# Folding delivery quadcopter, 10 kg

## Who needs it and why
Rural couriers, clinics and rescue teams carry parcels over water, mud and broken roads. One person brings the aircraft in a van, sets it up by hand and flies it by radio.

## Load and flight
- Payload 10 kg; the usual parcel is 5 kg.
- Four drop points, opened one at a time by radio. Each must hold and release the full 10 kg.
- Parcels hang on steel rings, 25 mm outside and up to 4 mm thick.
- At least 7 minutes in the air with 5 kg and 5 minutes with 10 kg, after allowing for climb, wind and cold batteries.
- Live view ahead and straight down.

## Size and mass
- Ready to fly: within a 1.7 m square pad.
- Folded: within 750 x 750 x 650 mm, standing on its own landing gear.
- At most 8 kg without batteries; below the 25 kg legal limit at take-off.

## Use
- Folds and unfolds by hand, without tools. No arm may fold in flight.
- Batteries change in the field without tools.
- Works in spray and dust; lands on wet grass and gravel.
- Electronics can be reached without taking the arms off.

## Volume and cost
- 200 a year.
- Parts and bought units: at most EUR 4,000 per aircraft, without batteries.
- Tooling: at most EUR 30,000 in all.

## Who makes it
We are a small aircraft integrator with machining, sheet-metal, printing and assembly rooms. Regular suppliers do moulding, casting, forging, extrusion, forming, springs, composite stock, circuit boards and finishing. We have no composite lay-up of our own.

**Design reasoning**

## What 10 kg asks of four rotors

I budget 20.4 kg at take-off: 10 kg of parcel and 10.4 kg of aircraft and batteries. Each rotor then hovers at 20.4 × 9.81 / 4 = 50 N. I size the structure for 100 N per rotor, to cover climb and gusts.

1. **Propellers of 584 mm.** The disc is 0.268 m², so ideal hover power is 50^1.5 / √(2 × 1.225 × 0.268) = 436 W each. At about 63% overall efficiency, four rotors draw 2.75 kW, or 62 A at 44.4 V. With 5 kg the current is 62 × (15.4/20.4)^1.5 = 41 A. I count on half the charge for hovering; the rest covers climb, wind, cold and reserve. Two six-cell 12 Ah packs in series then give 8.8 minutes with 5 kg and 5.8 with 10 kg. Packs of 8 Ah, though 1.3 kg lighter, would give 4.3 minutes with 10 kg, and 457 mm propellers on the 12 Ah packs 4.5. Both miss.

2. **Direct-drive motors, 1.3 N m rated and 2.7 peak.** With 10 kg on the two inner drop points, I estimate 1.25 N m at the rear rotors and 1.4 at the front. The parcel hangs 60 mm ahead of centre, which causes the difference. The front motors therefore run above their rating for a few minutes. A larger motor must cure that, though it adds mass at all four arm ends. With all 10 kg on an outer point and 8 kg of aircraft, it needs a continuous rating of at least 1.6 × 21.9 / 20.4 = 1.72 N m, and the propeller's torque must be measured before the motor is chosen.

## Getting a 1.5 m aircraft into a van

3. **Arms that fold down.** The motors stand 640 mm from the centre, 905 mm between neighbours, which leaves 321 mm between propeller tips. With fixed arms the motors alone would span 905 + 70 = 975 mm, so the arms must fold. A vertical hinge would fold them sideways, but thrust would then bend the hinge and any play would tilt the rotor. I use a level hinge 26 mm below the tube axis and 336 mm from the centre. Thrust now closes the joint: 100 N × 304 mm = 30 N m, or about 550 N over the 55 mm from the hinge to the top of the joint face. In double shear that is 14 MPa on the 5 mm bolt.

4. **A small push-button lock.** It carries only the parked arm and landing shocks. About 0.83 kg at 0.3 m, over a 52 mm lever, puts 47 N on it. A spring lifts the thick part of the button into a keyhole in the outer half. Pressing it 5.5 mm, against about 15 N, lets the thin stem pass the slot. A ramp relocks a lifted arm. Disc springs on a phenolic washer brake an arm that is let go.

5. **Blades that fold too.** Each turns on a post 22 mm from the shaft. With the hub across the arm, both blades lie back along it. They reach 270 mm from their pivots, within the 304 mm from motor to hinge. At 6,300 rpm a blade pulls about 1.9 kN, still to be proved by a spin test. Over a 10 × 6 mm bearing area that is 32 MPa. The edge of the blade's hole sees about 55 MPa, where moist glass-filled PA6 breaks at 105, so fatigue and creep must be worked out before release. The material moulds to a repeatable weight.

## A frame that holds the arm roots

6. **Bought carbon tube, 30 × 27 mm, in two split clamps 46 mm apart.** At the outer clamp the arm bends with 100 N × 504 mm = 50 N m, about 60 MPa across the tube's key-hole section. It presses down on the inner clamp with 1.1 kN and up on the outer one with 1.2 kN. The fold's rivets sit at the tube's sides, near its neutral axis.

7. **Two 2 mm plates of aluminium 7075, 40 mm apart.** Carbon plates would be lighter, but we would have to buy them in as cut laminate. I chose laser-cut aluminium for its price. As drawn, the aircraft comes to about 7.75 kg of the 8 allowed, and the changes that it needs will pass that, so this choice stays open.

8. **Electronics that drop out below.** A lift-off canopy would need open slots round the arms. I pass the arms through closed holes with rubber grommets, which also hold the canopy. Board and flight controller form one stack on a belly plate, which comes down 120 mm through a 156 mm hatch on its own leads. The price is that replacing the canopy means drawing the arms out.

9. **Speed controllers in the pods.** Each sits on a finned cover under its motor, in the air stream. Only a power pair and one signal lead then cross the fold.

## Carrying and dropping

10. **A tray between the legs.** Packs lie on top under hook-and-loop straps, with the drop points below. The legs are 20 × 17 mm carbon tube, splayed 15°, on foam-sleeved skids 436 mm apart.

11. **A sliding pin for each drop point.** A servo hook would load the gears with the parcel's weight. Here a 3.97 mm pin bridges a 7 mm fork, and the servo only pulls it sideways. Twice the full load, 196 N midway between bush centres 11 mm apart, bends the pin with 88 MPa; 303 steel yields at 190 or more. A dry ring drags with 44 N and the bushes with 13 N. The crank's greatest effective lever is 8.7 mm, so it needs 57 N × 8.7 mm = 0.50 N m against 0.7 rated. The stroke is 12.1 mm, which draws the tip 0.6 mm behind the fork's inner face.

## Power and leads

The plus lead passes a 150 A fuse under the tray. An 8 AWG pair climbs the rear left leg to the board, and 12 AWG pairs run with slack through the arms. Each servo has its own 6.8 V regulator and fuse, so a jammed one takes nothing from the others. The servo leads are cut to length and lie within 35 mm of the tray's underside, above the lower edges of the release forks. Spare loops would hang about 110 mm down, where a sling could catch them. The arms have no separate fuses, because one that opened would bring the aircraft down.

## Making 200 a year

- **Plates and tray:** laser-cut 7075, tumbled; the plates anodised, the tray painted. A changed hole costs no tool.
- **Clamps, fold halves, pods, hubs, brackets:** milled from 6061 or 7075. Dies would not pay at this volume.
- **Canopy:** thermoformed ASA with drafted walls. One forming tool is far cheaper than an injection mould this size.
- **Blades:** injection moulded, 800 of each hand a year; the only injection moulds in the tooling budget.
- **Buttons and pins:** turned stainless 303. **Release links:** cut from stainless 304.
- **Bought:** motors, controllers, servos, camera, radio, tubes cut and drilled to drawing, bushes, disc springs, lead seals and screws.
- **From suppliers, to our drawing:** coiled lock springs and the circuit board. **Pod gaskets and foam sleeves:** cut.

## Order of assembly

1. Fit leg sockets, camera and root saddles to the lower plate; join the upper plate with its caps.
2. Lower the canopy over the frame with its grommets in.
3. Build each arm with fold, lock and pod. Push it through its grommet onto the stop screw, fit the key screw and tighten the root bolts.
4. Fit the landing gear, then the tray with releases and fuse.
5. Plug in the electronics below the hatch, lift the stack and close it with four screws. Add the radio and aerials.
6. Thread the straps, then build, balance and fit the propellers.

## Check against the brief

- **10 kg payload:** missed as a continuous rating. The front motors need 1.4 N m against 1.3. Heavy parcels belong on the inner points; all 10 kg on one of them asks about 1.5 N m, and on an outer one about 1.6 N m.
- **Four drop points, 10 kg each, for the given ring:** holding met, by calculation. Each has its own servo and controller output, so the radio can open them one at a time. Release needs 0.50 N m of the servo's 0.7 with a dry ring; to be tested with grit.
- **Flight time:** 8.8 and 5.8 minutes worked at the budgeted mass, 7.7 and 5.2 with 8 kg of aircraft; to be tested, with motor temperature.
- **View ahead and down:** ahead met. Straight down missed, except with small parcels: one that reaches 60 mm ahead of its ring comes under the camera. The camera must move forward on a longer bracket, clear of the largest parcel, whose size has to be agreed first.
- **Pad:** met, 1,489 mm square.
- **Folded size:** met, about 660 × 660 × 573 mm with hubs across the arms and blades laid back. The pods hang 64 mm above the floor.
- **Mass without batteries:** missed with the motors and parachute that it needs, and to be weighed. The budget is 6.5 kg, but the pieces as drawn come to about 7.25 kg and the leads to about 0.5 kg more, only just under 8. Larger motors, about 0.4 kg more in all if their mass grows with their torque, and a parachute will pass that. Carbon laminate for the plates and tray saves only about 0.35 kg, at a higher price, so the milled parts must be lightened as well; whether that is enough has to be worked out.
- **Take-off mass:** met, 20.4 kg at the budget, about 21.7 kg as drawn and 21.9 kg at the 8 kg limit.
- **Folding by hand, closed in flight:** met. Play lets a parked arm sag a little over 1 mm at the motor, and the lock still needs a drop test for hard landings.
- **Battery change without tools:** met; straps and plugs open by hand.
- **Spray, dust, grass and gravel:** to be tested. Pods have gaskets and the hatch is shut, but servos, camera, radio, folds and battery plugs are open. Sealed servos, a sealed camera, and covers for the plugs and the radio's sockets, must be added first.
- **Electronics with arms on:** met; the stack comes down after four screws, and each speed controller comes off with its pod cover.
- **Volume:** not shown. The 57 milled parts of each aircraft make 11,400 a year; their machine hours must be worked out against our machining room, and any excess bought in.
- **Parts and tooling cost:** not costed. The formed canopy and milled small parts serve it, but larger motors, a parachute and carbon laminate add to it, so it must be costed before release.
- **Other weak spot:** one failed rotor brings the aircraft down. A parachute that stops the motors and opens by itself must be added, and the height it needs tested.

The model that follows has none of these changes yet, and all of them hold up its release.

design.py (build123d, millimetres) builds the pieces and their assembly, and ends with product, the parts list, where each made piece names the folder of its shop programs. Its other words: bodies: what moves as one, the first standing still; joins: how the copies of a body hold; joints: a tree, each at 0 in the pose drawn; stops: copies that meet at the end of a range; loops: pins that close a linkage; springs: their two ends; cables: drawn only; order: each copy with the way it comes from, and how far; show: about six seconds of the product at work; carries: the load of its use; yearly: how many are made in a year; spec: the ratings, loads, sizes and flows of such a product; drives: what moves each axis; tools: tool points with their payload; balances: it walks, flies, swims or balances. Part 1 of 3:

FILE: design.py
"""Folding delivery quadcopter for 10 kg. The nose points to -y; arms 1 to 4 are front left, front right, rear right and rear left, seen from the front."""

import math
from functools import cache

from build123d import *


# ---------------------------------------------------------------- sizes
# Skeleton
ARM_Z = 433  # arm axis above the floor
ARM_ANGLES = (225, 315, 45, 135)
MOTOR_R = 640
FOLD_R = 336
ROTOR_ANGLES = (146, 39, 135, 33)
BLADE_SET = (7, -3, 1, 0, 2, -1, -1, 0)
CLOCKWISE = (False, True, False, True)  # seen from above
SKID_X, SKID_HALF = 218, 222
LEG_Y, LEG_SPLAY = 66, 15

# Threads: pitch and clearance hole
PITCH = {2.5: 0.45, 3: 0.5, 4: 0.7, 6.35: 0.706}
CLEARANCE = {2.5: 2.9, 3: 3.4, 4: 4.5}
TAP_RUNOUT = 2  # pitches drilled beyond a blind thread
COUNTERSINK = 6.72  # head of an M3 screw, ISO 10642
LEAD_IN = 0.4

# Blind rivet 3.2 x 8
RIVET_HOLE = 3.3
BLIND_RIVET_D = 3.2  # body diameter
BLIND_RIVET_GRIP = 3.7  # sleeve and tube wall
BLIND_RIVET_HEAD = 6.7  # head diameter
BLIND_RIVET_RIM = 0.45  # thickness of the head's rim, over the sheet
BLIND_RIVET_CROWN = 1.3  # height of the head over the sheet
BLIND_RIVET_SINK = 0.0  # depth of the 120 degree countersink, 0 for a dome head
BLIND_RIVET_BULB = 4.6  # diameter of the set blind end
BLIND_RIVET_MANDREL = 2  # mandrel diameter

# Tubes and the slit collars that grip them
ARM_D, LEG_D, TUBE_WALL = 30, 20, 1.5  # wall
TUBE_PLAY, GLUE_PLAY, COLLAR_WALL = 0.05, 0.2, 2  # of a slit and of a glued seat on tube that is ground to h9
LUG_W, LUG_REACH, LUG_CORNER, LUG_BLEND = 12, 7.5, 1.5, 5.5
PINCH_OUT, PINCH_SPOT = 3.5, 6.2  # screw axis outside the bore; seat of its head
SLIT_W, SLIT_SAW, SLIT_OVER = 1, 25, 1.5
INNER_TUBE_R = 83  # where the inner tube begins

# Centre frame
SHEET = 2
PLATE_GAP = 40
LOWER_PLATE = ((72, 134), (126, 80))  # corners of one quarter
UPPER_PLATE = ((72, 130), (124, 78))
PLATE_CORNER, WINDOW_CORNER = 4, 5
ROOT_RS = (90, 136)
ROOT_W, ROOT_T, ROOT_GAP, ROOT_BOLT_Y, ROOT_THREAD = 46, 8, 1, 19, 8.5
ROOT_PLAY, ROOT_FOOT_Y, ROOT_FOOT_THREAD = 0.1, 12, 5  # the arm slides in freely; the root bolts then draw the clamps shut
ROOT_KEY = 3.05  # notch and hole in the inner tube, for the tips of the stop screw and the key screw
SPACERS = [(x, y) for x in (-44, 44) for y in (-122, 122)]
SIDE_WINDOW = (106, 18, 64)  # x of its middle, width, length
ARM_WINDOW = (113, 14, 26)  # radius of its middle, width, length
HATCH_D = 156  # the electronics come out through it, downward, on the belly plate
RADIO, RADIO_Y, RADIO_SCREWS = (60, 30, 14), 114, (52, 18)
SMA, SMA_GRIP = (6.35, 9), 5  # the radio's two aerial sockets, SMA 1/4-36
AERIAL_D, AERIAL_ELBOW, AERIAL_L = 9, 13, 72

# Electronics on the belly plate
BELLY_D, BELLY_LOBES, BELLY_BLEND, BELLY_SCREW_R = 168, (188, 24), 10, 87
BOARD_SIZE, BOARD_CORNER, BOARD_T, BOARD_HOLES, BOARD_POST = 104, 8, 1.6, 84, 12
BOARD_HOLE, BOARD_TURN = 3.2, 45  # the board's sides face the arms
OUTLET_R, OUTLET_PITCH, OUTLET_L = 38, 7.2, 24  # pins of the XT60 sockets; from there to the plug's end
XT60, XT60_KEY, XT60_WALL, XT60_BODY, XT60_NOSE = (15.5, 8.2), 2.5, 0.8, (-3, 8), 7.5
XT60_PIN, XT60_GRIP, XT60_PLAY = 3.5, 0.05, 0.1
OUTLET_HOLE, INLET_HOLE = 2.7, 5.4
INLET_X, SIGNAL_HEADER, HEADER_H = 9, (46, 16), 9  # in the board's axes; a signal header lies beside each outlet
SERVO_HEADERS, HARNESS_HEADER, POWER_HEADER, RADIO_HEADER = [(-33 + 4 * k, -44) for k in range(4)], (46, -23), (28, 45), (46, 30)
DECK, DECK_BLEND, DECK_SLEEVE, DAMPER_R, DAMPER_HOLE, DAMPER_H = (130, 16), 20, 20, 45, 6, 5
CONTROLLER = (72, 46, 12)
STATUS_LAMP, STATUS_X = (24, 24, 8), 38  # in the board's axes, under the belly plate
SERVICE_DROP = 120  # how far the stack comes down with its leads plugged in

# Leads: battery pair 8 AWG, arm pair 12 AWG, motor phases, throttle, satellite receiver
BATTERY_LEAD, ARM_LEAD, PHASE_LEAD, SIGNAL_LEAD, ANTENNA_LEAD = 6.5, 4.4, 3.5, 2.4, 2.5

# Canopy, about the arm axis
CANOPY_PLAN = ((62, 143, 12), (96, 131, 25), (135, 92, 14))  # corners of one quarter, with their radii
CANOPY_WALL, CANOPY_DRAFT, CANOPY_EDGE = 2, 3, 7
CANOPY_RIM, CHIN_TRIM = 1.8, 3  # the sheet's bend inside the lower edge; what is cut off square at the chin
CROWN_R, CROWN_Z = 510, 53
PANEL_HALF, PANEL_SLOPE, PANEL_Z, PANEL_BLEND = 55, 7, 46, 10  # the sunk panel along the top
SKIRT_ZS, SKIRT_BLEND = (-72, -53, -40), 6  # lower edge at the chin, at the corners and at the sides
SKIRT_STEPS = ((10, 25, 42), (45, 8, 20))  # between these: the wall's angle, and where along it the slope begins and ends
GROMMET_HOLE, GROMMET_D, GROMMET_OUT, GROMMET_IN, GROMMET_GRIP = 36, 44, 6, 2.5, 0.2

# Fold, about the joint face on the arm axis
FOLD_W, FOLD_TOP, FOLD_CORNER, FOLD_BORE = 35, 31, 3, 24
FOLD_INNER_T, FOLD_OUTER_T, FOLD_SLEEVE = 13, 6, 43
FOLD_LUG, FOLD_PINCH, FOLD_RIVET, FOLD_SLIT = 18, (4.5, 13.5), 24, 22  # from the sleeve's mouth
HINGE_Z, HINGE_D, HINGE_R, HINGE_FLAT = -26, 5, 6, 2.5
HINGE_BOLT, HINGE_THREAD = 35, 8  # lengths of its shoulder and thread
FORK_W, FORK_TOP, FORK_HEEL, FORK_BLEND = 17, -17, 10, 2.6
HINGE_PLAY, KNUCKLE_PLAY, KNUCKLE_SIDE = 0.05, 0.2, 0.3
HEEL_LAND = 4  # of the knuckle; it lies flat on the fork's back wall when the arm hangs down
FOLD_RANGE = 90
HINGE_SLEEVE, HINGE_WASHER = (8, 5.02, 10), (10, 5.3, 1)  # the sleeve slides in one cheek and presses the knuckle on the washer
HINGE_SPRING, HINGE_SPRINGS, HINGE_SQUEEZE = (10, 5.2, 0.5, 0.75), 3, 0.17  # DIN 2093 A, nested: 890 N give 1.6 N m of friction, which stops an arm that is let go
LOCK_X, LOCK_D, LOCK_STEM, LOCK_TIP = -5, 7, 3.5, 42
LOCK_FLOOR, LOCK_BARREL, LOCK_PLAY, STEM_PLAY, LOCK_DRAIN = 14.5, 9, 0.2, 0.3, 1.5  # the barrel floats into the keyhole, and the stem leans on the cap before the barrel can cock
LOCK_CONE = (4.6, 1)  # the barrel's shoulder: across its top, and high
LOCK_CUP = (5.3, 7.5)  # seat of the spring in the button
SPRING_D, SPRING_WIRE, SPRING_COILS, SPRING_FREE = 5, 0.6, 8, 16.5  # 6 N at rest and 15 N pressed
TONGUE_L, TONGUE_W, TONGUE_Z, KEYHOLE_SLOT = 11.4, 14, (24.2, 27.6), 3.9
TONGUE_LAND, TONGUE_RAMP = 0.6, 25  # the ramp under its nose presses the button down as the arm is lifted
LOCK_POCKET, LOCK_POCKET_Z, LOCK_POCKET_CORNER = (12, 17.5), 24, 1.6
CAP_SCREW_Y, CAP_THREAD = 13, 5

# Pod, about the motor axis on the arm axis
POD_R, POD_BOTTOM, POD_TOP, POD_BLEND = 35, -8, 15, 6.5
NOSE_X, NOSE_W, NOSE_CORNER, NOSE_SLOPE = 39, 40, 5, 8
NECK_X, NECK_W, NECK_CORNER = (-72, -44), 38, 8
POD_MOUTH, POD_SOCKET = -95, 45
POD_RIVETS, POD_RIVET_RISE = (-79, -88), 18
GROOVE_Z, GROOVE_W, GROOVE_DEPTH, GROOVE_SAW, GROOVE_ARC = (-3, 6), 2, 0.8, 16, (95, 128)
POD_WALL, POD_ROOF, POD_PASSAGE, POD_BOSS, POD_BOSS_BLEND = 2.5, 3.5, 14, 4.5, 3.5
BUSH_L, BUSH_FLANGE, SEAL_SQUEEZE = 18, (20, 1.5), 0.6
BUSH_LEADS = ((-2.8, -1.2, ARM_LEAD), (2.8, -1.2, ARM_LEAD), (0, 3.4, SIGNAL_LEAD))  # y, z and size
SHAFT_RECESS, PHASE_HOLE, PHASE_X, PHASE_R = (16, 1.5), 12, -25, 2.5
COVER_GRID, COVER_THREAD, COVER_T = 44, 7, 2
GASKET_T, COVER_PAD = 1, (5.4, 0.8)  # the pads stop the cover when the gasket is squeezed by a fifth
FIN_H, FIN_PITCH, FIN_GAP, FIN_GROOVES = 2.5, 5.5, 3, range(-7, 7)
LAMP, LAMP_PLAY = (8, 28, 9), 0.2
ESC = (52, 32)

# Motor 6215, above its mounting face
MOTOR_D, MOTOR_H, MOTOR_RIM, MOTOR_CROWN = 68, 32, (70, 23, 28), 52
MOTOR_BOLTS, MOTOR_SHAFT, MOTOR_OUTLET = 30, 10, 10
STATOR_D, STATOR_H, STATOR_Z, SLOTS, MAGNETS, MAGNET_T, AIR_GAP = 62, 15, 8.5, 24, 28, 1.5, 0.3
BEARING, BEARING_ZS, BEARING_TUBE = (19, 5), (1, 20), 24  # bearing 6800

# Propeller 23 x 8.8 inch
HUB_L, HUB_W, HUB_END, HUB_BASE_T, HUB_TOP_T, HUB_SLEEVE = 66, 27, 10, 4, 3, 10
HUB_SCREWS, HUB_EYE, SLEEVE_SEAT = (10, 17), 8, 6.1
PIVOT_X, PIVOT_D, PIVOT_PLAY = 22, 10, 0.2
PIVOT_SPIGOT, PIVOT_THREAD = 1.5, 10  # each blade turns on a post of the hub's base, whose end sits in the top plate
BLADE_WASHER = (22, 10.2, 0.5)
DISC_SPRING, DISC_FITTED = (20, 10.2, 0.5, 1.15), 0.8  # DIN 2093 C; two in series press a root with 225 N, and keep it flat up to 2.5 N m
# At 6,300 rpm a blade pulls 1.9 kN: 32 MPa on its post, 18 MPa across its eye (55 at the edge of the hole) and 26 MPa in its neck, where the moist nylon breaks at 105.
# Its sections rise toward the tip, so that this pull cancels most of the thrust's moment; 1 to 2 N m are left at the root.
ROOT_D, BLADE_ROOT_T, ROOT_EDGE, BLADE_LAND = 28, 6, 1.5, 1
BLADE_CAMBER = 0.03  # how far a section arches between its edges, as a share of its width
BLADE_RANGE, BLADE_STOWED = (-91, 93), 72  # either way a blade ends at a sleeve of the hub
BLADE_ROWS = (  # from the pivot: leading edge, trailing edge, height of the leading edge, angle, thickness
    (0, 13, -12.5, 0, 0, 5.6), (16, 13.5, -14.5, 0, 2, 5.8), (26, 15, -22, 2.8, 12, 5.8), (40, 17, -29, 5.7, 19, 5.2), (60, 19, -30, 6.7, 19, 4.4),
    (100, 18, -27, 6.5, 16, 3.6), (150, 16, -22, 6, 12, 3), (200, 13, -18, 5.5, 9, 2.4), (240, 10, -14, 5.5, 8, 1.9), (260, 7, -12, 5, 7, 1.7), (270, 0, -10, 4.2, 7, 1.4))

# Landing gear; lengths along the leg count from the skid's axis
FOAM_D, FOAM_BORE, PLUG_HEAD = 36, 19.5, 3
TEE_L, TEE_D, TEE_SADDLE, TEE_TOP, TEE_PINCH, TEE_SLIT = 36, 26, 14, 40, 33, 27
LEG_L = 380
SOCKET_L, SOCKET_HEAD, SOCKET_CORNER, SOCKET_PINCH, SOCKET_SLIT = 28, (-25, 13, 26), 4, (-5, -14), -13
SOCKET_SCREWS, SOCKET_THREAD = [(x, y) for x in (-19, 6) for y in (-8, 8)], 7
CLAMP_Z, CLAMP_PINCH, EAR_W, EAR_T, EAR_X, EAR_BLEND = (-7, 9), 1, 12, 5, (-37, -13.5), 4.2

# Tray and releases
TRAY_Z, TRAY, TRAY_T, TRAY_BOLT_X = 212, (292, 146), 3, 138
TRAY_ROWS, TRAY_ROW_PITCH, TRAY_ROW_HOLES = (-62, 124), 17, 7
TRAY_SLOTS, TRAY_SLOT = [(x, y) for x in (-20, 20) for y in (-38, 38)], (18, 3.5)
STRAP_Y, STRAP_W, STRAP_T, STRAP_SLOTS, STRAP_SLOT = 36, 20, 1.5, ((-140, -132), (90, 98)), (25, 3.5)
STRAP_ARCHES = (((-140, 226), (-100, 265), (48, 265), (98, 224)), ((-140, 224), (-108, 245), (30, 245), (98, 224)))
STRAP_L, STRAP_LAP, STRAP_NAP = 500, (8, 80), 0.2  # each end closes on the strap over this stretch, the hooks standing between them
RELEASE_XS, RELEASE_Y = (-118, -62, 58, 111), -31  # underside of each servo's ears; its output axis
SERVO, SERVO_AXIS, SERVO_DOWN, SERVO_UP, SERVO_FLOOR = (40.4, 20), 10.1, 26.7, 10, 6  # standard servo case
SERVO_EARS, SERVO_HOLES, SERVO_SPLINE = (54.5, 2.5), (49.5, 10), 5.9
WEB_X, WEB_T, WEB_HALF, WEB_BLEND, WINDOW_PLAY, WEB_CORNER = (-40, 20), 4, 14, 3.2, 0.7, 1.6  # bracket, in the servo's own axes
FLANGE_T, FLANGE_SCREWS, FLANGE_SCREW_Z = 3, (-30, 10), 6
CHEEKS, CHEEK_Y, CHEEK_H, CHEEK_ROUND = ((-40, -33), (-26, -21), (10, 15)), -24.5, 11.5, 5  # the fork's two, and a guide for the pin's tail
PIN_BUSH, PIN_PLAY, PIN_Y, PIN_Z, PIN_TIP = (5.5, 4, 4), 0.03, -19, 7, -37.5
PIN_HEAD, PIN_FLAT = (11, 8), 4.6
CRANK_R, CRANK_SHUT, CRANK_SWING, HORN_Z, HORN_HUB = 8, -145, 90, (14, 17), 9
LINK_L, LINK_W, LINK_T, LINK_EYES, LINK_PLAY = 30, 4.4, 2, (6.4, 8), 0.1
LINK_SCREW = (4, 6, 7)  # shoulder across and long, length of the thread
FUSE, FUSE_AT, FUSE_SCREWS = (22, 56, 18), (-92, 56), 40  # under the tray
BATTERY_PLUG, BATTERY_PLUG_AT, BATTERY_POLES = (34, 36, 15), (-88, -14), 18
TIE_S, TIE_TURN, TIE_W, TIE_T, TIE_HEAD = 345, 120, 4.8, 1.3, (5.6, 8, 7.9)  # holds the battery pair behind the rear left leg

# Camera and antenna
CAMERA_Y, CAMERA_Z, CAMERA = -120, 312, (28, 34, 24)
CAMERA_PLATE, CAMERA_POSTS, CAMERA_POST, GIMBAL_SCREWS = (50, 32), (40, 22), 50, 14
MAST_R, MAST_D, MAST_L = 218, 4, 108
SADDLE_L, SADDLE_TOWER, SADDLE_BLEND, SADDLE_RIVET_RISE = 10, (9, 24), 2.1, -60
ANTENNA_D, ANTENNA_H, ANTENNA_SOCKET = 56, 17, 6

# Sizes that follow from these
SPLAY = math.radians(LEG_SPLAY)
LOWER_Z, UPPER_Z = ARM_Z - PLATE_GAP / 2 - SHEET, ARM_Z + PLATE_GAP / 2  # undersides of the centre plates
SKID_Z = FOAM_D / 2
LEG_TOP = (LOWER_Z - SKID_Z) / math.cos(SPLAY)
SOCKET_X = SKID_X - LEG_TOP * math.sin(SPLAY)
SOCKET_FLOOR = TEE_SADDLE + LEG_L - LEG_TOP  # below the plate, along the leg
CLAMP_S = (TRAY_Z - SKID_Z) / math.cos(SPLAY)
EAR_HOLE = SKID_X - CLAMP_S * math.sin(SPLAY) - TRAY_BOLT_X
EAR_KINK = (EAR_T / math.cos(SPLAY) - CLAMP_Z[1]) / math.tan(SPLAY)  # where the ear's top leaves the collar's
SOCKET_FACE = Plane.XY.rotated((0, LEG_SPLAY, 0))  # a level plane, in the axes of a leg
INNER_TUBE_L = FOLD_R - FOLD_INNER_T - INNER_TUBE_R
OUTER_TUBE_L = MOTOR_R + POD_MOUTH + POD_SOCKET - FOLD_R - FOLD_OUTER_T
INNER_MOUTH, OUTER_MOUTH = -FOLD_INNER_T - FOLD_SLEEVE, FOLD_OUTER_T + FOLD_SLEEVE
CAP_Z = FOLD_TOP - SHEET
LOCK_TRAVEL, BARREL_D, PIN_D = CAP_Z - LOCK_BARREL - LOCK_FLOOR, LOCK_D - LOCK_PLAY, PIN_BUSH[1] - PIN_PLAY
SPRING_FITTED = LOCK_TRAVEL + LOCK_CUP[1]
KNUCKLE_R, KNUCKLE_W = HINGE_R - KNUCKLE_PLAY, FORK_W - 2 * KNUCKLE_SIDE
WASHER_SEAT, WASHER_Y = HINGE_WASHER[0] + 2 * HINGE_PLAY, FORK_W / 2 - HINGE_WASHER[2]
SLEEVE_Y = -KNUCKLE_W / 2 - HINGE_SLEEVE[2]  # the hinge sleeve's outer end
HINGE_HEAD_Y = SLEEVE_Y - HINGE_SPRING[3] - (HINGE_SPRINGS - 1) * HINGE_SPRING[2] + HINGE_SQUEEZE
COVER_Z = POD_BOTTOM - COVER_PAD[1]
POST_D, LOWER_WASHER_Z = PIVOT_D - HINGE_PLAY, HUB_BASE_T + 2 * DISC_FITTED
BLADE_Z = LOWER_WASHER_Z + BLADE_WASHER[2] + BLADE_ROOT_T / 2
HUB_GAP = 2 * (DISC_FITTED + BLADE_WASHER[2]) + BLADE_ROOT_T
HUB_H, PIVOT_TOP, SLEEVE_SINK = HUB_BASE_T + HUB_GAP + HUB_TOP_T, HUB_BASE_T + HUB_GAP + PIVOT_SPIGOT, (HUB_SLEEVE - HUB_GAP) / 2
SERVO_MID = SERVO_AXIS - SERVO[0] / 2
CRANK_ENDS = [(Rot(0, 0, a) * Pos(CRANK_R, 0)).position for a in (CRANK_SHUT, CRANK_SHUT + CRANK_SWING)]
PIN_SHUT, PIN_OPEN = (crank.X + math.sqrt(LINK_L**2 - (crank.Y - PIN_Y) ** 2) for crank in CRANK_ENDS)  # where the link holds the pin
PIN_TRAVEL, LINK_SLOPE = PIN_OPEN - PIN_SHUT, math.degrees(math.asin((PIN_Y - CRANK_ENDS[0].Y) / LINK_L))
LINK_Z, LINK_SEAT = PIN_Z + PIN_FLAT + LINK_PLAY, PIN_FLAT + LINK_T + 2 * LINK_PLAY - LINK_SCREW[1]  # the shoulder's seat counts from the pin's axis
BUSH_XS = (CHEEKS[0][1] - PIN_BUSH[2], CHEEKS[1][0], CHEEKS[2][1] - PIN_BUSH[2])
BELLY_Z, BOARD_Z = LOWER_Z - SHEET, LOWER_Z + BOARD_POST
SHELF_Z = BOARD_Z + BOARD_T + DECK_SLEEVE  # the lower of the two decks
DECK_Z = SHELF_Z + SHEET + DAMPER_H
CAMERA_PLATE_Z = LOWER_Z - CAMERA_POST - SHEET

UP, DOWN = (0, 0, 1), (0, 0, -1)
ON_FLOOR = (Align.CENTER, Align.CENTER, Align.MIN)
HANGING = (Align.CENTER, Align.CENTER, Align.MAX)


# ---------------------------------------------------------------- features that several pieces share
def facing(at, way):
    """A place whose z points that way."""
    return Plane(at, z_dir=way).location


def grid(width, length, x=0, y=0):
    return [(x + a * width / 2, y + b * length / 2) for a in (-1, 1) for b in (-1, 1)]


def ring_of(r, count, first=0):
    return [(r * math.cos(a), r * math.sin(a)) for a in (math.radians(first + 360 * k / count) for k in range(count))]


def all_round(quarter):
    """The corners of an outline that is symmetric both ways, from those of its first quarter."""
    half = [*quarter, *((x, -y, *r) for x, y, *r in reversed(quarter))]
    return [*half, *((-x, y, *r) for x, y, *r in reversed(half))][::-1]


def box(xs, ys, zs, mode=Mode.ADD):
    with Locations((sum(xs) / 2, sum(ys) / 2, sum(zs) / 2)):
        Box(*(abs(b - a) for a, b in (xs, ys, zs)), mode=mode)


def disc(d, z0, z1, mode=Mode.ADD):
    with Locations((0, 0, z0)):
        Cylinder(d / 2, z1 - z0, align=ON_FLOOR, mode=mode)


def hole(at, way, d, depth, lead_in=0):
    with Locations(facing(at, way)):
        Cylinder(d / 2, depth, align=ON_FLOOR, mode=Mode.SUBTRACT)
        if lead_in:
            Cone(d / 2 + lead_in, d / 2 - lead_in, 2 * lead_in, align=ON_FLOOR, mode=Mode.SUBTRACT)


def blind_thread(at, way, d, depth):
    hole(at, way, d, depth)
    hole(at, way, d - PITCH[d], depth + TAP_RUNOUT * PITCH[d])


def round_corners(sketch, points, radius):
    """Rounds the corners of a sketch that lie nearest to the points."""
    fillet([sketch.vertices().sort_by_distance((*p, 0))[0] for p in points], radius)


def collar(tube_d, turn, plane):
    """Section of a slit collar, with its pinch lug toward the angle turn."""
    r, reach = tube_d / 2 + COLLAR_WALL, tube_d / 2 + LUG_REACH
    with BuildSketch() as section:
        Circle(r)
        Rectangle(reach, LUG_W, align=(Align.MIN, Align.CENTER))
        round_corners(section, [(math.sqrt(r**2 - LUG_W**2 / 4), y) for y in (-LUG_W / 2, LUG_W / 2)], LUG_BLEND)
        round_corners(section, [(reach, y) for y in (-LUG_W / 2, LUG_W / 2)], LUG_CORNER)
    return plane * section.sketch.rotate(Axis.Z, turn)


def pinch_seats(tube_d, axis, lug, side, screws):
    """Where the heads of a collar's pinch screws bear: screws along axis, the lug toward lug, the heads toward side."""
    return [Vector(axis) * s + Vector(lug) * (tube_d / 2 + PINCH_OUT) + Vector(side) * LUG_W / 2 for s in screws]


def slit_path(tube_d, axis, lug, ends):
    """The way of the slitting saw's centre."""
    return [Vector(axis) * s + Vector(lug) * (tube_d / 2 - SLIT_OVER + SLIT_SAW / 2) for s in ends]


def pinch(tube_d, axis, lug, side, screws, ends):
    """The sawn slit, and the seats, holes and threads of the screws across it."""
    side = Vector(side)
    a, b = slit_path(tube_d, axis, lug, ends)
    with BuildSketch(Plane((a + b) / 2, x_dir=axis, z_dir=side)) as slit:
        SlotCenterToCenter((b - a).length, SLIT_SAW)
    extrude(slit.sketch, SLIT_W / 2, both=True, mode=Mode.SUBTRACT)
    for seat in pinch_seats(tube_d, axis, lug, side, screws):
        hole(seat, side, PINCH_SPOT, tube_d / 2)
        hole(seat, -side, CLEARANCE[3], LUG_W / 2)
        hole(seat, -side, 3, LUG_W + LUG_BLEND)


# Each collar: tube, its axis, the lug's side, the heads' side, the screws and the ends of the saw's way along the axis
INNER_PINCH = (ARM_D, (1, 0, 0), DOWN, (0, 1, 0), [INNER_MOUTH + s for s in FOLD_PINCH], (INNER_MOUTH, INNER_MOUTH + FOLD_SLIT))
OUTER_PINCH = (ARM_D, (1, 0, 0), DOWN, (0, 1, 0), [OUTER_MOUTH - s for s in FOLD_PINCH], (OUTER_MOUTH, OUTER_MOUTH - FOLD_SLIT))
TEE_COLLAR = (LEG_D, UP, (0, -1, 0), (1, 0, 0), [TEE_PINCH], (TEE_TOP, TEE_SLIT))
SOCKET_COLLAR = (LEG_D, UP, (-1, 0, 0), (0, -1, 0), [SOCKET_FLOOR - SOCKET_L - s for s in SOCKET_PINCH], (SOCKET_FLOOR - SOCKET_L, SOCKET_FLOOR + SOCKET_SLIT))
CLAMP_COLLAR = (LEG_D, UP, (1, 0, 0), (0, -1, 0), [CLAMP_PINCH], CLAMP_Z)


def rivet_seats(xs, rise=0):
    """Seats of the rivets on both sides of an arm's sleeve, each with the way that its head faces."""
    ways = [Vector(0, side * math.cos(math.radians(rise)), math.sin(math.radians(rise))) for side in (-1, 1)]
    return [(Vector(x, 0, 0) + way * (ARM_D / 2 + COLLAR_WALL), way) for x in xs for way in ways]


def rivet_holes(seats, shift=0):
    for at, way in seats:
        hole(at + Vector(shift, 0, 0), -way, RIVET_HOLE, 3 * COLLAR_WALL)


INNER_RIVETS = rivet_seats([INNER_MOUTH + FOLD_RIVET])
OUTER_RIVETS = rivet_seats([OUTER_MOUTH - FOLD_RIVET])
SOCKET_RIVETS = rivet_seats(POD_RIVETS, POD_RIVET_RISE)
SADDLE_RIVETS = rivet_seats([0]) + rivet_seats([0], SADDLE_RIVET_RISE)
ROOT_BOLTS = [(Rot(0, 0, a) * Pos(r, y)).position for a in ARM_ANGLES for r in ROOT_RS for y in (-ROOT_BOLT_Y, ROOT_BOLT_Y)]
ROOT_FEET = [(Rot(0, 0, a) * Pos(r, y)).position for a in ARM_ANGLES for r in ROOT_RS for y in (-ROOT_FOOT_Y, ROOT_FOOT_Y)]
STOP_SCREWS, KEY_SCREWS = (ring_of(r, 4, ARM_ANGLES[0]) for r in ROOT_RS)
RADIO_BOLTS = grid(*RADIO_SCREWS, y=RADIO_Y)
BOARD_SCREWS = [(Rot(0, 0, BOARD_TURN) * Pos(x, y)).position for x, y in grid(BOARD_HOLES, BOARD_HOLES)]
BELLY_SCREWS, DAMPERS, PHASES = ring_of(BELLY_SCREW_R, 4), ring_of(DAMPER_R, 4), ring_of(PHASE_R, 3)
FUSE_BOLTS = [(FUSE_AT[0] + side * FUSE_SCREWS / 2, FUSE_AT[1]) for side in (-1, 1)]
LEG_SIDES = [(side, y) for side in (-1, 1) for y in (-LEG_Y, LEG_Y)]
SOCKET_BOLTS = [(side * (SOCKET_X + x), leg_y + y) for side, leg_y in LEG_SIDES for x, y in SOCKET_SCREWS]
RELEASE_BOLTS = [(x + FLANGE_SCREW_Z, RELEASE_Y + y) for x in RELEASE_XS for y in FLANGE_SCREWS]
MOTOR_SCREWS = grid(MOTOR_BOLTS / math.sqrt(2), MOTOR_BOLTS / math.sqrt(2))


# ---------------------------------------------------------------- centre frame
def centre_plate(quarter, screws):
    """What both centre plates share: outline, hatch, holes of the root clamps and spacers."""
    with BuildSketch() as plate:
        Polygon(*all_round(quarter), align=None)
        fillet(plate.vertices(), PLATE_CORNER)
        Circle(HATCH_D / 2, mode=Mode.SUBTRACT)
        with Locations(*ROOT_BOLTS, *SPACERS, *BELLY_SCREWS, *screws):
            Circle(CLEARANCE[3] / 2, mode=Mode.SUBTRACT)
    return plate.sketch


def lower_plate_blank():
    return centre_plate(LOWER_PLATE, [*ROOT_FEET, *KEY_SCREWS, *SOCKET_BOLTS, *grid(*CAMERA_POSTS, y=CAMERA_Y)])


@cache
def make_lower_plate():
    with BuildPart() as plate:
        extrude(lower_plate_blank(), SHEET)
        with Locations(*RADIO_BOLTS):
            Hole(3 / 2)  # tapped M3
    return plate.part


@cache
def make_upper_plate():
    with BuildPart() as plate:
        with BuildSketch():
            add(centre_plate(UPPER_PLATE, STOP_SCREWS))
            with Locations((-SIDE_WINDOW[0], 0), (SIDE_WINDOW[0], 0)):
                RectangleRounded(*SIDE_WINDOW[1:], WINDOW_CORNER, mode=Mode.SUBTRACT)
            with PolarLocations(ARM_WINDOW[0], 4, 45):
                SlotOverall(ARM_WINDOW[2], ARM_WINDOW[1], mode=Mode.SUBTRACT)
        extrude(amount=SHEET)
    return plate.part


@cache
def make_belly_plate():
    """It carries the electronics, and shuts the hatch against spray and grit."""
    half = BELLY_LOBES[1] / 2
    with BuildPart() as plate:
        with BuildSketch() as plan:
            Circle(BELLY_D / 2)
            for turn in (0, 90):
                SlotOverall(*BELLY_LOBES, rotation=turn)
            round_corners(plan, all_round([(half, BELLY_D / 2), (BELLY_D / 2, half)]), BELLY_BLEND)
            Circle(GROMMET_HOLE / 2, mode=Mode.SUBTRACT)
            with Locations(*BELLY_SCREWS, *BOARD_SCREWS):
                Circle(CLEARANCE[3] / 2, mode=Mode.SUBTRACT)
        extrude(amount=SHEET)
    return plate.part


@cache
def make_deck():
    """One is screwed over the board; a second floats above it on dampers, and lets the key through to the screws."""
    with BuildPart() as deck:
        with BuildSketch() as plan:
            for turn in (0, 90):
                SlotOverall(*DECK, rotation=turn)
            round_corners(plan, grid(DECK[1], DECK[1]), DECK_BLEND)
            with Locations(*BOARD_SCREWS):
                Circle(CLEARANCE[3] / 2, mode=Mode.SUBTRACT)
            with Locations(*DAMPERS):
                Circle(DAMPER_HOLE / 2, mode=Mode.SUBTRACT)
        extrude(amount=SHEET)
    return deck.part


def root_half():
    """Half of a split clamp, above the tube's axis; its crown is tapped for a stop screw or key screw."""
    with BuildPart() as half:
        box((-ROOT_T / 2, ROOT_T / 2), (-ROOT_W / 2, ROOT_W / 2), (ROOT_GAP / 2, PLATE_GAP / 2))
        for way in (-1, 1):
            hole((way * ROOT_T / 2, 0, 0), (-way, 0, 0), ARM_D + ROOT_PLAY, ROOT_T, LEAD_IN)
        hole((0, 0, 0), UP, 3, PLATE_GAP / 2)
    return half.part


@cache
def make_root_saddle():
    with BuildPart() as saddle:
        add(root_half())
        for y in (-ROOT_BOLT_Y, ROOT_BOLT_Y):
            hole((0, y, 0), UP, CLEARANCE[3], PLATE_GAP / 2)
        for y in (-ROOT_FOOT_Y, ROOT_FOOT_Y):
            blind_thread((0, y, PLATE_GAP / 2), DOWN, 3, ROOT_FOOT_THREAD)
    return saddle.part


@cache
def make_root_cap():
    with BuildPart() as cap:
        add(root_half())
        for y in (-ROOT_BOLT_Y, ROOT_BOLT_Y):
            hole((0, y, 0), UP, 3 - PITCH[3], PLATE_GAP / 2)
            hole((0, y, ROOT_GAP / 2), UP, 3, ROOT_THREAD)
            hole((0, y, PLATE_GAP / 2), DOWN, 3, ROOT_THREAD)
    return cap.part


@cache
def make_distribution_board():
    with BuildPart() as board:
        with BuildSketch():
            RectangleRounded(BOARD_SIZE, BOARD_SIZE, BOARD_CORNER)
            with GridLocations(BOARD_HOLES, BOARD_HOLES, 2, 2):
                Circle(BOARD_HOLE / 2, mode=Mode.SUBTRACT)
            with Locations((-INLET_X, 0), (INLET_X, 0)):
                Circle(INLET_HOLE / 2, mode=Mode.SUBTRACT)
            with PolarLocations(OUTLET_R, 4), GridLocations(0, OUTLET_PITCH, 1, 2):
                Circle(OUTLET_HOLE / 2, mode=Mode.SUBTRACT)
        extrude(amount=BOARD_T)
    return board.part


# ---------------------------------------------------------------- canopy
def canopy_plan(inset, z):
    with BuildSketch() as plan:
        corners = all_round(CANOPY_PLAN)
        Polygon(*[c[:2] for c in corners], align=None)
        for x, y, r in corners:
            round_corners(plan, [(x, y)], r)
        offset(amount=-z * math.tan(math.radians(CANOPY_DRAFT)) - inset)
    return plan.sketch


def canopy_body(inset, bottom):
    """The canopy as a solid down to bottom, its faces set in by inset: drafted walls under a domed roof with a sunk panel."""
    centre, span = CROWN_Z - CROWN_R, 150
    dome, panel = CROWN_R - inset, PANEL_Z - centre - inset
    ridge = PANEL_HALF + PANEL_SLOPE
    shift = inset * 0.3  # keeps the wall even on the panel's sloping sides
    on_dome = lambda x: (x, math.sqrt(dome**2 - x**2))
    with BuildPart() as body:
        extrude(Plane.XY.offset(bottom) * canopy_plan(inset, bottom), CROWN_Z + 5 - bottom, taper=CANOPY_DRAFT)
        with BuildSketch(Plane.XZ.shift_origin((0, 0, centre))) as roof:
            with BuildLine():
                for side in (-1, 1):
                    ThreePointArc(on_dome(side * (ridge + shift)), on_dome(side * 100), on_dome(side * span))
                    Polyline(on_dome(side * span), (side * span, 0), (0, 0))
                    Line(on_dome(side * (ridge + shift)), (side * (PANEL_HALF + shift), panel))
                Line((-PANEL_HALF - shift, panel), (PANEL_HALF + shift, panel))
            make_face()
            round_corners(roof, [on_dome(side * ridge) for side in (-1, 1)], PANEL_BLEND - inset)
            round_corners(roof, [(side * PANEL_HALF, panel) for side in (-1, 1)], PANEL_BLEND + inset)
        vault = revolve(axis=Axis((0, 0, centre), (1, 0, 0)), revolution_arc=60, mode=Mode.PRIVATE)
        add(vault.rotate(Axis((0, 0, centre), (1, 0, 0)), -30), mode=Mode.INTERSECT)
        walls = body.faces().filter_by(lambda f: abs(f.normal_at().Z) < 0.1)
        eaves = [e for f in walls for e in f.edges() if min(v.Z for v in e.vertices()) > 0]
        fillet(eaves, CANOPY_EDGE - inset)
    return body.part


def skirt_step(k):
    """What lies under one step of the canopy's lower edge, as seen square to the wall."""
    (_, start, end), (low, high) = SKIRT_STEPS[k], SKIRT_ZS[k : k + 2]
    floor, run_out = SKIRT_ZS[0] - 20, start - 0.7 * SKIRT_BLEND
    with BuildSketch() as step:
        Polygon((run_out, floor), (FOLD_R, floor), (FOLD_R, high), (end, high), (start, low), (run_out, low), align=None)
        round_corners(step, [(start, low), (end, high)], SKIRT_BLEND)
    return step.sketch


def under_skirt(profiles):
    """The steps' profiles carried round all four corners."""
    with BuildPart() as room:
        for (angle, *_), profile in zip(SKIRT_STEPS, profiles):
            prism = extrude(Plane.XZ.rotated((0, 0, angle)) * profile, FOLD_R, both=True, mode=Mode.PRIVATE)
            wedge = prism & prism.mirror(Plane.XZ)
            add([wedge, wedge.mirror(Plane.YZ)])
    return room.part


@cache
def make_canopy():
    with BuildPart() as canopy:
        add(canopy_body(0, SKIRT_ZS[0] - 5))
        add(canopy_body(CANOPY_WALL, SKIRT_ZS[0] - 6), mode=Mode.SUBTRACT)
        add(under_skirt([skirt_step(0), skirt_step(1)]), mode=Mode.SUBTRACT)
        split(bisect_by=Plane.XY.offset(SKIRT_ZS[0]), keep=Keep.TOP)
        inside = canopy.faces().filter_by(lambda f: abs(f.normal_at().Z) < 0.1 and f.normal_at().dot(f.center()) < 0)
        fillet([e for f in inside for e in f.edges() if max(v.Z for v in e.vertices()) < SKIRT_ZS[-1] + 0.1], CANOPY_RIM)
        split(bisect_by=Plane.XY.offset(SKIRT_ZS[0] + CHIN_TRIM), keep=Keep.TOP)
        for a in ARM_ANGLES:
            hole((0, 0, 0), (math.cos(math.radians(a)), math.sin(math.radians(a)), 0), GROMMET_HOLE, MOTOR_R)
    return canopy.part


GROMMET_R = sum(CANOPY_PLAN[1][:2]) / math.sqrt(2)  # the canopy's face on the arm's axis


@cache
def make_grommet(notched=False):
    with BuildPart() as grommet:
        disc(GROMMET_D, 0, GROMMET_OUT)
        fillet(grommet.edges().sort_by(Axis.Z)[-1], GROMMET_OUT / 2)
        disc(GROMMET_HOLE, -CANOPY_WALL, 0)
        disc(GROMMET_D - 3, -CANOPY_WALL - GROMMET_IN, -CANOPY_WALL)
        disc(ARM_D - GROMMET_GRIP, -GROMMET_D, GROMMET_D, Mode.SUBTRACT)
        if notched:  # punched for the antenna's lead
            hole((0, ARM_D / 2 + 1, GROMMET_OUT), DOWN, ANTENNA_LEAD + 0.5, GROMMET_D)
    return grommet.part


# ---------------------------------------------------------------- arms
def tube(d, length):
    with BuildPart() as stock:
        disc(d, 0, length)
        chamfer(stock.edges().filter_by(GeomType.CIRCLE), LEAD_IN)
        disc(d - 2 * TUBE_WALL, 0, length, Mode.SUBTRACT)
    return stock.part


@cache
def make_inner_tube(with_mast=False):
    with BuildPart() as arm:
        add(tube(ARM_D, INNER_TUBE_L), rotation=(0, 90, 0))
        rivet_holes(INNER_RIVETS, FOLD_R - INNER_TUBE_R)
        stop, key = (r - INNER_TUBE_R for r in ROOT_RS)
        with BuildSketch():  # the notch runs onto the stop screw, which sets the arm's length and stands its motor upright
            SlotCenterToCenter(2 * stop, ROOT_KEY)
            RegularPolygon(ROOT_KEY / 2 + 1, 4)
        extrude(amount=ARM_D, mode=Mode.SUBTRACT)
        hole((key, 0, 0), DOWN, ROOT_KEY, ARM_D)
        if with_mast:
            rivet_holes(SADDLE_RIVETS, MAST_R - INNER_TUBE_R)
    return arm.part


@cache
def make_outer_tube():
    with BuildPart() as arm:
        add(tube(ARM_D, OUTER_TUBE_L), rotation=(0, 90, 0))
        rivet_holes(OUTER_RIVETS, -FOLD_OUTER_T)
        rivet_holes(SOCKET_RIVETS, MOTOR_R - FOLD_R - FOLD_OUTER_T)
    return arm.part


def fold_sleeve(mouth, collar_sizes, rivets):
    """The slit sleeve of a fold half; its lug runs on as a low rib."""
    way = -math.copysign(1, mouth)
    with BuildPart() as sleeve:
        extrude(collar(ARM_D, -90, Plane.YZ.offset(mouth)), FOLD_SLEEVE, dir=(way, 0, 0))
        box((mouth + way * FOLD_LUG, mouth + way * FOLD_SLEEVE), (-ARM_D, ARM_D), (-ARM_D, -ARM_D / 2 - COLLAR_WALL), Mode.SUBTRACT)
        hole((mouth, 0, 0), (way, 0, 0), ARM_D + TUBE_PLAY, FOLD_SLEEVE, LEAD_IN)
        pinch(*collar_sizes)
        rivet_holes(rivets)
    return sleeve.part


def hinge_eye(r, way, back):
    """Side view of a hinge lug that stands out toward way, closed by the points in back."""
    with BuildSketch(Plane.XZ) as eye:
        with BuildLine():
            Polyline((0, HINGE_Z - r), *back, (0, HINGE_Z + r), (way * HINGE_FLAT, HINGE_Z + r), (way * r, HINGE_Z + HINGE_FLAT), (way * r, HINGE_Z))
            RadiusArc((way * r, HINGE_Z), (0, HINGE_Z - r), way * r)
        make_face()
    return eye.sketch


def fork_side():
    return hinge_eye(HINGE_R, 1, [(-FORK_HEEL, HINGE_Z - HINGE_R), (-FOLD_INNER_T, HINGE_Z + HINGE_R), (-FOLD_INNER_T, CAP_Z), (0, CAP_Z)])


def knuckle_side():
    return hinge_eye(KNUCKLE_R, -1, [(FOLD_OUTER_T - HEEL_LAND, HINGE_Z - HINGE_R), (FOLD_OUTER_T, HINGE_Z - HINGE_R), (FOLD_OUTER_T, HINGE_Z + KNUCKLE_R)])


def tongue_side():
    low, high = TONGUE_Z
    ramp = (high - TONGUE_LAND - low) / math.tan(math.radians(TONGUE_RAMP))
    with BuildSketch(Plane.XZ) as tongue:
        Polygon((0, low), (0, high), (-TONGUE_L, high), (-TONGUE_L, high - TONGUE_LAND), (ramp - TONGUE_L, low), align=None)
    return tongue.sketch


def fork_gap():
    with BuildSketch(Plane.YZ) as gap:
        with Locations((0, FORK_TOP)):
            RectangleRounded(FORK_W, FOLD_W, FORK_BLEND, align=(Align.CENTER, Align.MAX))
    return gap.sketch


def tongue_room():
    with BuildSketch(Plane.YZ) as room:
        with Locations((0, LOCK_POCKET_Z)):
            RectangleRounded(LOCK_POCKET[1], FOLD_W, LOCK_POCKET_CORNER, align=(Align.CENTER, Align.MIN))
    return room.sketch


def fold_block():
    """The outer half's joint face, down to the hinge."""
    with BuildSketch(Plane.YZ) as block:
        side = [(KNUCKLE_W / 2, HINGE_Z), (KNUCKLE_W / 2, FORK_TOP), (FOLD_W / 2, FORK_TOP), (FOLD_W / 2, FOLD_TOP)]
        Polygon(*side, *[(-y, z) for y, z in side[::-1]], align=None)
        round_corners(block, [(y, FORK_TOP) for y in (-KNUCKLE_W / 2, KNUCKLE_W / 2)], FORK_BLEND)
        round_corners(block, [(y, FOLD_TOP) for y in (-FOLD_W / 2, FOLD_W / 2)], FOLD_CORNER)
    return block.sketch


@cache
def make_fold_inner():
    with BuildPart() as half:
        extrude(fork_side(), FOLD_W / 2, both=True)
        extrude(fork_gap(), HINGE_R, both=True, mode=Mode.SUBTRACT)
        extrude(tongue_room(), LOCK_POCKET[0], dir=(-1, 0, 0), mode=Mode.SUBTRACT)
        hole((0, 0, 0), (-1, 0, 0), FOLD_BORE, FOLD_INNER_T, LEAD_IN)
        hole((LOCK_X, 0, LOCK_FLOOR), UP, LOCK_D, FOLD_TOP)
        for y in (-CAP_SCREW_Y, CAP_SCREW_Y):
            blind_thread((LOCK_X, y, CAP_Z), DOWN, 2.5, CAP_THREAD)
        hole((0, 0, LOCK_FLOOR + LOCK_DRAIN), (-1, 0, 0), LOCK_DRAIN, -LOCK_X)
        for side, d in ((1, HINGE_D), (-1, HINGE_SLEEVE[0])):
            hole((0, 0, HINGE_Z), (0, side, 0), d + HINGE_PLAY, FOLD_W)
        add(fold_sleeve(INNER_MOUTH, INNER_PINCH, INNER_RIVETS))
    return half.part


@cache
def make_fold_outer():
    with BuildPart() as half:
        extrude(fold_block(), FOLD_OUTER_T, dir=(1, 0, 0))
        extrude(knuckle_side(), KNUCKLE_W / 2, both=True)
        extrude(tongue_side(), TONGUE_W / 2, both=True)
        hole((LOCK_X, 0, LOCK_FLOOR), UP, LOCK_D, FOLD_TOP)  # the keyhole and its slot
        box((-TONGUE_L, LOCK_X), (-KEYHOLE_SLOT / 2, KEYHOLE_SLOT / 2), TONGUE_Z, Mode.SUBTRACT)
        hole((0, 0, 0), (1, 0, 0), FOLD_BORE, FOLD_OUTER_T, LEAD_IN)
        hole((0, -FOLD_W / 2, HINGE_Z), (0, 1, 0), HINGE_D + HINGE_PLAY, FOLD_W)
        hole((0, WASHER_Y, HINGE_Z), (0, 1, 0), WASHER_SEAT, HINGE_WASHER[2] - KNUCKLE_SIDE)
        add(fold_sleeve(OUTER_MOUTH, OUTER_PINCH, OUTER_RIVETS))
    return half.part


@cache
def make_lock_cap():
    with BuildPart() as cap:
        with BuildSketch():
            with Locations((-FOLD_INNER_T / 2, 0)):
                RectangleRounded(FOLD_INNER_T, FOLD_W, 1)
            with Locations((LOCK_X, 0)):
                Circle((LOCK_STEM + STEM_PLAY) / 2, mode=Mode.SUBTRACT)
            with Locations((LOCK_X, -CAP_SCREW_Y), (LOCK_X, CAP_SCREW_Y)):
                Circle(CLEARANCE[2.5] / 2, mode=Mode.SUBTRACT)
        extrude(amount=SHEET)
    return cap.part


def button_profile():
    """Radius and height of the lock button's outline, from its tip down."""
    tip, c = LOCK_TIP - CAP_Z + LOCK_BARREL, LEAD_IN
    return [(LOCK_STEM / 2 - c, tip), (LOCK_STEM / 2, tip - c), (LOCK_STEM / 2, LOCK_BARREL), (LOCK_CONE[0] / 2, LOCK_BARREL), (BARREL_D / 2, LOCK_BARREL - LOCK_CONE[1]), (BARREL_D / 2, 0)]


def turned(profile):
    """A solid of revolution about z from radii and heights."""
    with BuildPart() as part:
        with BuildSketch(Plane.XZ):
            Polygon((0, profile[-1][1]), *profile[::-1], (0, profile[0][1]), align=None)
        revolve(axis=Axis.Z)
    return part.part


@cache
def make_lock_button():
    with BuildPart() as button:
        add(turned(button_profile()))
        hole((0, 0, 0), UP, *LOCK_CUP)
    return button.part


@cache
def make_lock_spring():
    with BuildPart() as spring:
        disc(SPRING_D, 0, SPRING_FITTED)
        disc(SPRING_D - 2 * SPRING_WIRE, 0, SPRING_FITTED, Mode.SUBTRACT)
    return spring.part


# ---------------------------------------------------------------- pods
def pod_plan():
    with BuildSketch() as plan:
        Circle(POD_R)
        Rectangle(NOSE_X, NOSE_W, align=(Align.MIN, Align.CENTER))
        Rectangle(-NECK_X[1], NECK_W, align=(Align.MAX, Align.CENTER))
        round_corners(plan, [(side * math.sqrt(POD_R**2 - w**2 / 4), y * w / 2) for side, w in ((1, NOSE_W), (-1, NECK_W)) for y in (-1, 1)], POD_BLEND)
        round_corners(plan, [(NOSE_X, y * NOSE_W / 2) for y in (-1, 1)], NOSE_CORNER)
    return plan.sketch


def neck_section():
    with BuildSketch() as section:
        RectangleRounded(NECK_W, ARM_D + 2 * COLLAR_WALL, NECK_CORNER)
    return section.sketch


def pod_room():
    """Plan of the controller's room, round the four screw bosses."""
    with BuildSketch() as room:
        Circle(POD_R - POD_WALL)
        with GridLocations(COVER_GRID, COVER_GRID, 2, 2):
            Circle(POD_BOSS, mode=Mode.SUBTRACT)
        fillet(room.vertices().filter_by(lambda v: min(abs(v.X), abs(v.Y)) > POD_BOSS), POD_BOSS_BLEND)
    return room.sketch


def groove_paths():
    """The ways of the cutter's centre for the grooves on the pod's flanks."""
    out = GROOVE_SAW / 2 - GROOVE_DEPTH
    with BuildLine() as paths:
        for side in (-1, 1):
            Line((NECK_X[0], side * (NECK_W / 2 + out)), (NECK_X[1], side * (NECK_W / 2 + out)))
            CenterArc((0, 0), POD_R + out, side * GROOVE_ARC[0], side * (GROOVE_ARC[1] - GROOVE_ARC[0]))
    return paths.edges()

@cache
def make_pod_housing():
    with BuildPart() as pod:
        extrude(Plane.XY.offset(POD_BOTTOM) * pod_plan(), POD_TOP - POD_BOTTOM)
        extrude(Plane.YZ.offset(NECK_X[0]) * neck_section(), NECK_X[1] - NECK_X[0])
        with BuildSketch(Plane.YZ.offset(POD_MOUTH)):
            Circle(ARM_D / 2 + COLLAR_WALL)
        extrude(amount=NECK_X[0] - POD_MOUTH)
        with BuildSketch(Plane.XZ):  # the sloping nose
            Polygon((NOSE_X - NOSE_SLOPE, POD_TOP), (NOSE_X, POD_TOP - NOSE_SLOPE), (NOSE_X, POD_TOP), align=None)
        extrude(amount=POD_R, both=True, mode=Mode.SUBTRACT)
        with BuildSketch(*[Plane.XY.offset(z) for z in GROOVE_Z]):
            for path in groove_paths():
                SlotArc(path, GROOVE_SAW)
        extrude(amount=GROOVE_W / 2, both=True, mode=Mode.SUBTRACT)
        extrude(Plane.XY.offset(POD_BOTTOM) * pod_room(), POD_TOP - POD_ROOF - POD_BOTTOM, mode=Mode.SUBTRACT)
        box((NOSE_X - 2 * LAMP[0], NOSE_X), (-LAMP[1] / 2 - LAMP_PLAY, LAMP[1] / 2 + LAMP_PLAY), (POD_BOTTOM, POD_BOTTOM + LAMP[2]), Mode.SUBTRACT)
        hole((POD_MOUTH, 0, 0), (1, 0, 0), ARM_D + GLUE_PLAY, POD_SOCKET, LEAD_IN)
        hole((POD_MOUTH, 0, 0), (1, 0, 0), POD_PASSAGE, -POD_MOUTH)
        rivet_holes(SOCKET_RIVETS)
        hole((0, 0, POD_TOP), DOWN, *SHAFT_RECESS)
        for x, y, d in [(PHASE_X, 0, PHASE_HOLE), *[(x, y, CLEARANCE[4]) for x, y in MOTOR_SCREWS]]:
            hole((x, y, POD_TOP), DOWN, d, POD_ROOF)
        for x, y in grid(COVER_GRID, COVER_GRID):
            blind_thread((x, y, POD_BOTTOM), UP, 3, COVER_THREAD)
    return pod.part


@cache
def make_pod_cover():
    """The controller's heat sink; the gasket lies on z = 0."""
    with BuildPart() as cover:
        extrude(pod_plan(), -COVER_T - FIN_H)
        with BuildSketch(Plane.XY.offset(-COVER_T)):
            with Locations(*[(k * FIN_PITCH, 0) for k in FIN_GROOVES]):
                Rectangle(FIN_GAP, 3 * POD_R)
            with GridLocations(COVER_GRID, COVER_GRID, 2, 2):
                Circle(PINCH_SPOT / 2)
        extrude(amount=-FIN_H, mode=Mode.SUBTRACT)
        with GridLocations(COVER_GRID, COVER_GRID, 2, 2):
            Cylinder(COVER_PAD[0] / 2, COVER_PAD[1], align=ON_FLOOR)
            Hole(CLEARANCE[3] / 2)
    return cover.part


@cache
def make_pod_gasket():
    """As cut, before the cover squeezes it."""
    with BuildPart() as gasket:
        with BuildSketch():
            add(pod_plan())
            add(pod_room(), mode=Mode.SUBTRACT)
            with GridLocations(COVER_GRID, COVER_GRID, 2, 2):
                Circle(COVER_PAD[0] / 2 + 0.2, mode=Mode.SUBTRACT)
        extrude(amount=GASKET_T)
    return gasket.part


@cache
def make_pod_bush():
    """It seals the arm's three leads where they enter the pod; x is up."""
    with BuildPart() as bush:
        disc(POD_PASSAGE + 2 * SEAL_SQUEEZE, 0, BUSH_L)
        chamfer(bush.edges().sort_by(Axis.Z)[-1], 2 * LEAD_IN)
        disc(BUSH_FLANGE[0], -BUSH_FLANGE[1], 0)
        for y, z, d in BUSH_LEADS:
            hole((z, -y, BUSH_L), DOWN, d, 2 * BUSH_L)
    return bush.part


@cache
def make_phase_seal():
    with BuildPart() as seal:
        disc(PHASE_HOLE + 2 * SEAL_SQUEEZE, -POD_ROOF, 0)
        chamfer(seal.edges().sort_by(Axis.Z)[-1], 2 * LEAD_IN)
        with Locations(*PHASES):
            Hole(PHASE_LEAD / 2)
    return seal.part


@cache
def make_pod_lamp():
    with BuildPart() as lamp:
        Box(*LAMP, align=(Align.MAX, Align.CENTER, Align.MIN))
        for y in (-LAMP[1] / 4, 0, LAMP[1] / 4):  # a dimple before each of the three emitters
            hole((0, y, LAMP[2] / 2), (-1, 0, 0), LAMP[2] / 2, 0.5)
    return lamp.part


@cache
def make_speed_controller():
    # The board and its parts, without the potting round them
    with BuildPart() as esc:
        with GridLocations(8, 16, 6, 2):  # power transistors, which lie on the cover
            Box(6, 10, 2, align=ON_FLOOR)
        with Locations((0, 0, 2)):
            Box(*ESC, BOARD_T, align=ON_FLOOR)
        with Locations(*[Location((3, y, 2 + BOARD_T + 4.9), (0, 90, 0)) for y in (-10, 10)]):  # bus capacitors
            Cylinder(5, 22)
        with Locations((-6, 0, 2 + BOARD_T)):  # processor
            Box(7, 7, 1.4, align=ON_FLOOR)
    return esc.part


@cache
def make_motor_base():
    with BuildPart() as base:
        disc(STATOR_D, 0, 3)
        disc(MOTOR_BOLTS + 9, 0, 6)
        disc(BEARING_TUBE, 0, BEARING_ZS[1] + BEARING[1])
        disc(BEARING[0] - 2, 0, MOTOR_H, Mode.SUBTRACT)
        disc(BEARING[0], 0, BEARING_ZS[0] + BEARING[1], Mode.SUBTRACT)
        disc(BEARING[0], BEARING_ZS[1], MOTOR_H, Mode.SUBTRACT)
        for x, y in MOTOR_SCREWS:
            hole((x, y, 0), UP, 4, 6)
        hole((PHASE_X, 0, 0), UP, MOTOR_OUTLET, 3)
    return base.part


@cache
def make_motor_stator():
    with BuildPart() as stator:
        with BuildSketch(Plane.XY.offset(STATOR_Z)):
            Circle(STATOR_D / 2)
            Circle(BEARING_TUBE / 2, mode=Mode.SUBTRACT)
            with PolarLocations(STATOR_D / 2 - 4, SLOTS):
                Rectangle(10, 1.6, mode=Mode.SUBTRACT)
        extrude(amount=STATOR_H)
        with BuildSketch(Plane.XY.offset(STATOR_Z - 2)):  # the coils' heads
            with PolarLocations(STATOR_D / 2 - 5, SLOTS, 180 / SLOTS):
                Rectangle(7, 3.8)
        extrude(amount=STATOR_H + 4)
    return stator.part


@cache
def make_motor_bearing():
    with BuildPart() as bearing:
        disc(BEARING[0], 0, BEARING[1])
        for z in (0, BEARING[1] - 0.3):  # the seals lie below the rings
            disc(BEARING[0] - 2.5, z, z + 0.3, Mode.SUBTRACT)
        disc(MOTOR_SHAFT + 3, 0, BEARING[1])
        disc(MOTOR_SHAFT, 0, BEARING[1], Mode.SUBTRACT)
    return bearing.part


@cache
def make_motor_bell():
    """Bell, magnets, shaft and clip."""
    rim, low, high = MOTOR_RIM
    yoke, top = STATOR_D + 2 * (AIR_GAP + MAGNET_T), BEARING_ZS[1] + BEARING[1]
    with BuildPart() as bell:
        add(turned([(MOTOR_CROWN / 2, MOTOR_H), (rim / 2 - 3, high + 0.5), (rim / 2 - 3, high), (rim / 2 - 0.5, high), (rim / 2, high - 0.5), (rim / 2, low + 1), (MOTOR_D / 2, low), (MOTOR_D / 2, 1.5)]))
        disc(yoke, 0, high - 1.5, Mode.SUBTRACT)
        with BuildSketch(Plane.XY.offset(STATOR_Z)):
            with PolarLocations(STATOR_D / 2 + AIR_GAP, MAGNETS):
                Rectangle(MAGNET_T + 0.2, 5.5, align=(Align.MIN, Align.CENTER))
        extrude(amount=STATOR_H)
        disc(MOTOR_SHAFT, -1, MOTOR_H + 3)  # its upper end centres the hub
        disc(MOTOR_SHAFT + 3, top, high)
        disc(MOTOR_SHAFT + 3, 0, BEARING_ZS[0])
        for x, y in grid(*HUB_SCREWS):
            hole((x, y, MOTOR_H), DOWN, 3, MOTOR_H - high + 1.5)
    return bell.part


# ---------------------------------------------------------------- propellers
def hub_plan():
    with BuildSketch() as plan:
        Polygon(*all_round([(HUB_SCREWS[0] / 2 + 2, HUB_W / 2), (HUB_L / 2, HUB_END)]), align=None)
        fillet(plan.vertices(), HUB_END - 1)
        with GridLocations(*HUB_SCREWS, 2, 2):
            Circle(CLEARANCE[3] / 2, mode=Mode.SUBTRACT)
    return plan.sketch


def hub_plate(thickness):
    """With the seats of the four sleeves in its upper face."""
    with BuildPart() as plate:
        extrude(hub_plan(), thickness)
        for x, y in grid(*HUB_SCREWS):
            hole((x, y, thickness), DOWN, SLEEVE_SEAT, SLEEVE_SINK)
    return plate.part


@cache
def make_hub_base():
    with BuildPart() as hub:
        add(hub_plate(HUB_BASE_T))
        with Locations((-PIVOT_X, 0), (PIVOT_X, 0)):
            Cylinder(POST_D / 2, PIVOT_TOP, align=ON_FLOOR)
        chamfer(hub.edges().group_by(Axis.Z)[-1], LEAD_IN)
        for x in (-PIVOT_X, PIVOT_X):
            blind_thread((x, 0, PIVOT_TOP), DOWN, 4, PIVOT_THREAD)
        Hole((MOTOR_SHAFT + TUBE_PLAY) / 2)
    return hub.part


@cache
def make_hub_top():
    """Inner face up."""
    with BuildPart() as hub:
        add(hub_plate(HUB_TOP_T))
        with Locations((-PIVOT_X, 0, HUB_TOP_T), (PIVOT_X, 0, HUB_TOP_T)):
            CounterBoreHole(CLEARANCE[4] / 2, PIVOT_D / 2, PIVOT_SPIGOT)
        Hole(HUB_EYE / 2)
    return hub.part


def blade_edges(row, hand):
    """Middle of the leading and of the trailing edge in one row."""
    x, lead, trail, z, angle, _ = row
    return Vector(x, hand * lead, z), Vector(x, hand * trail, z - (lead - trail) * math.tan(math.radians(angle)))
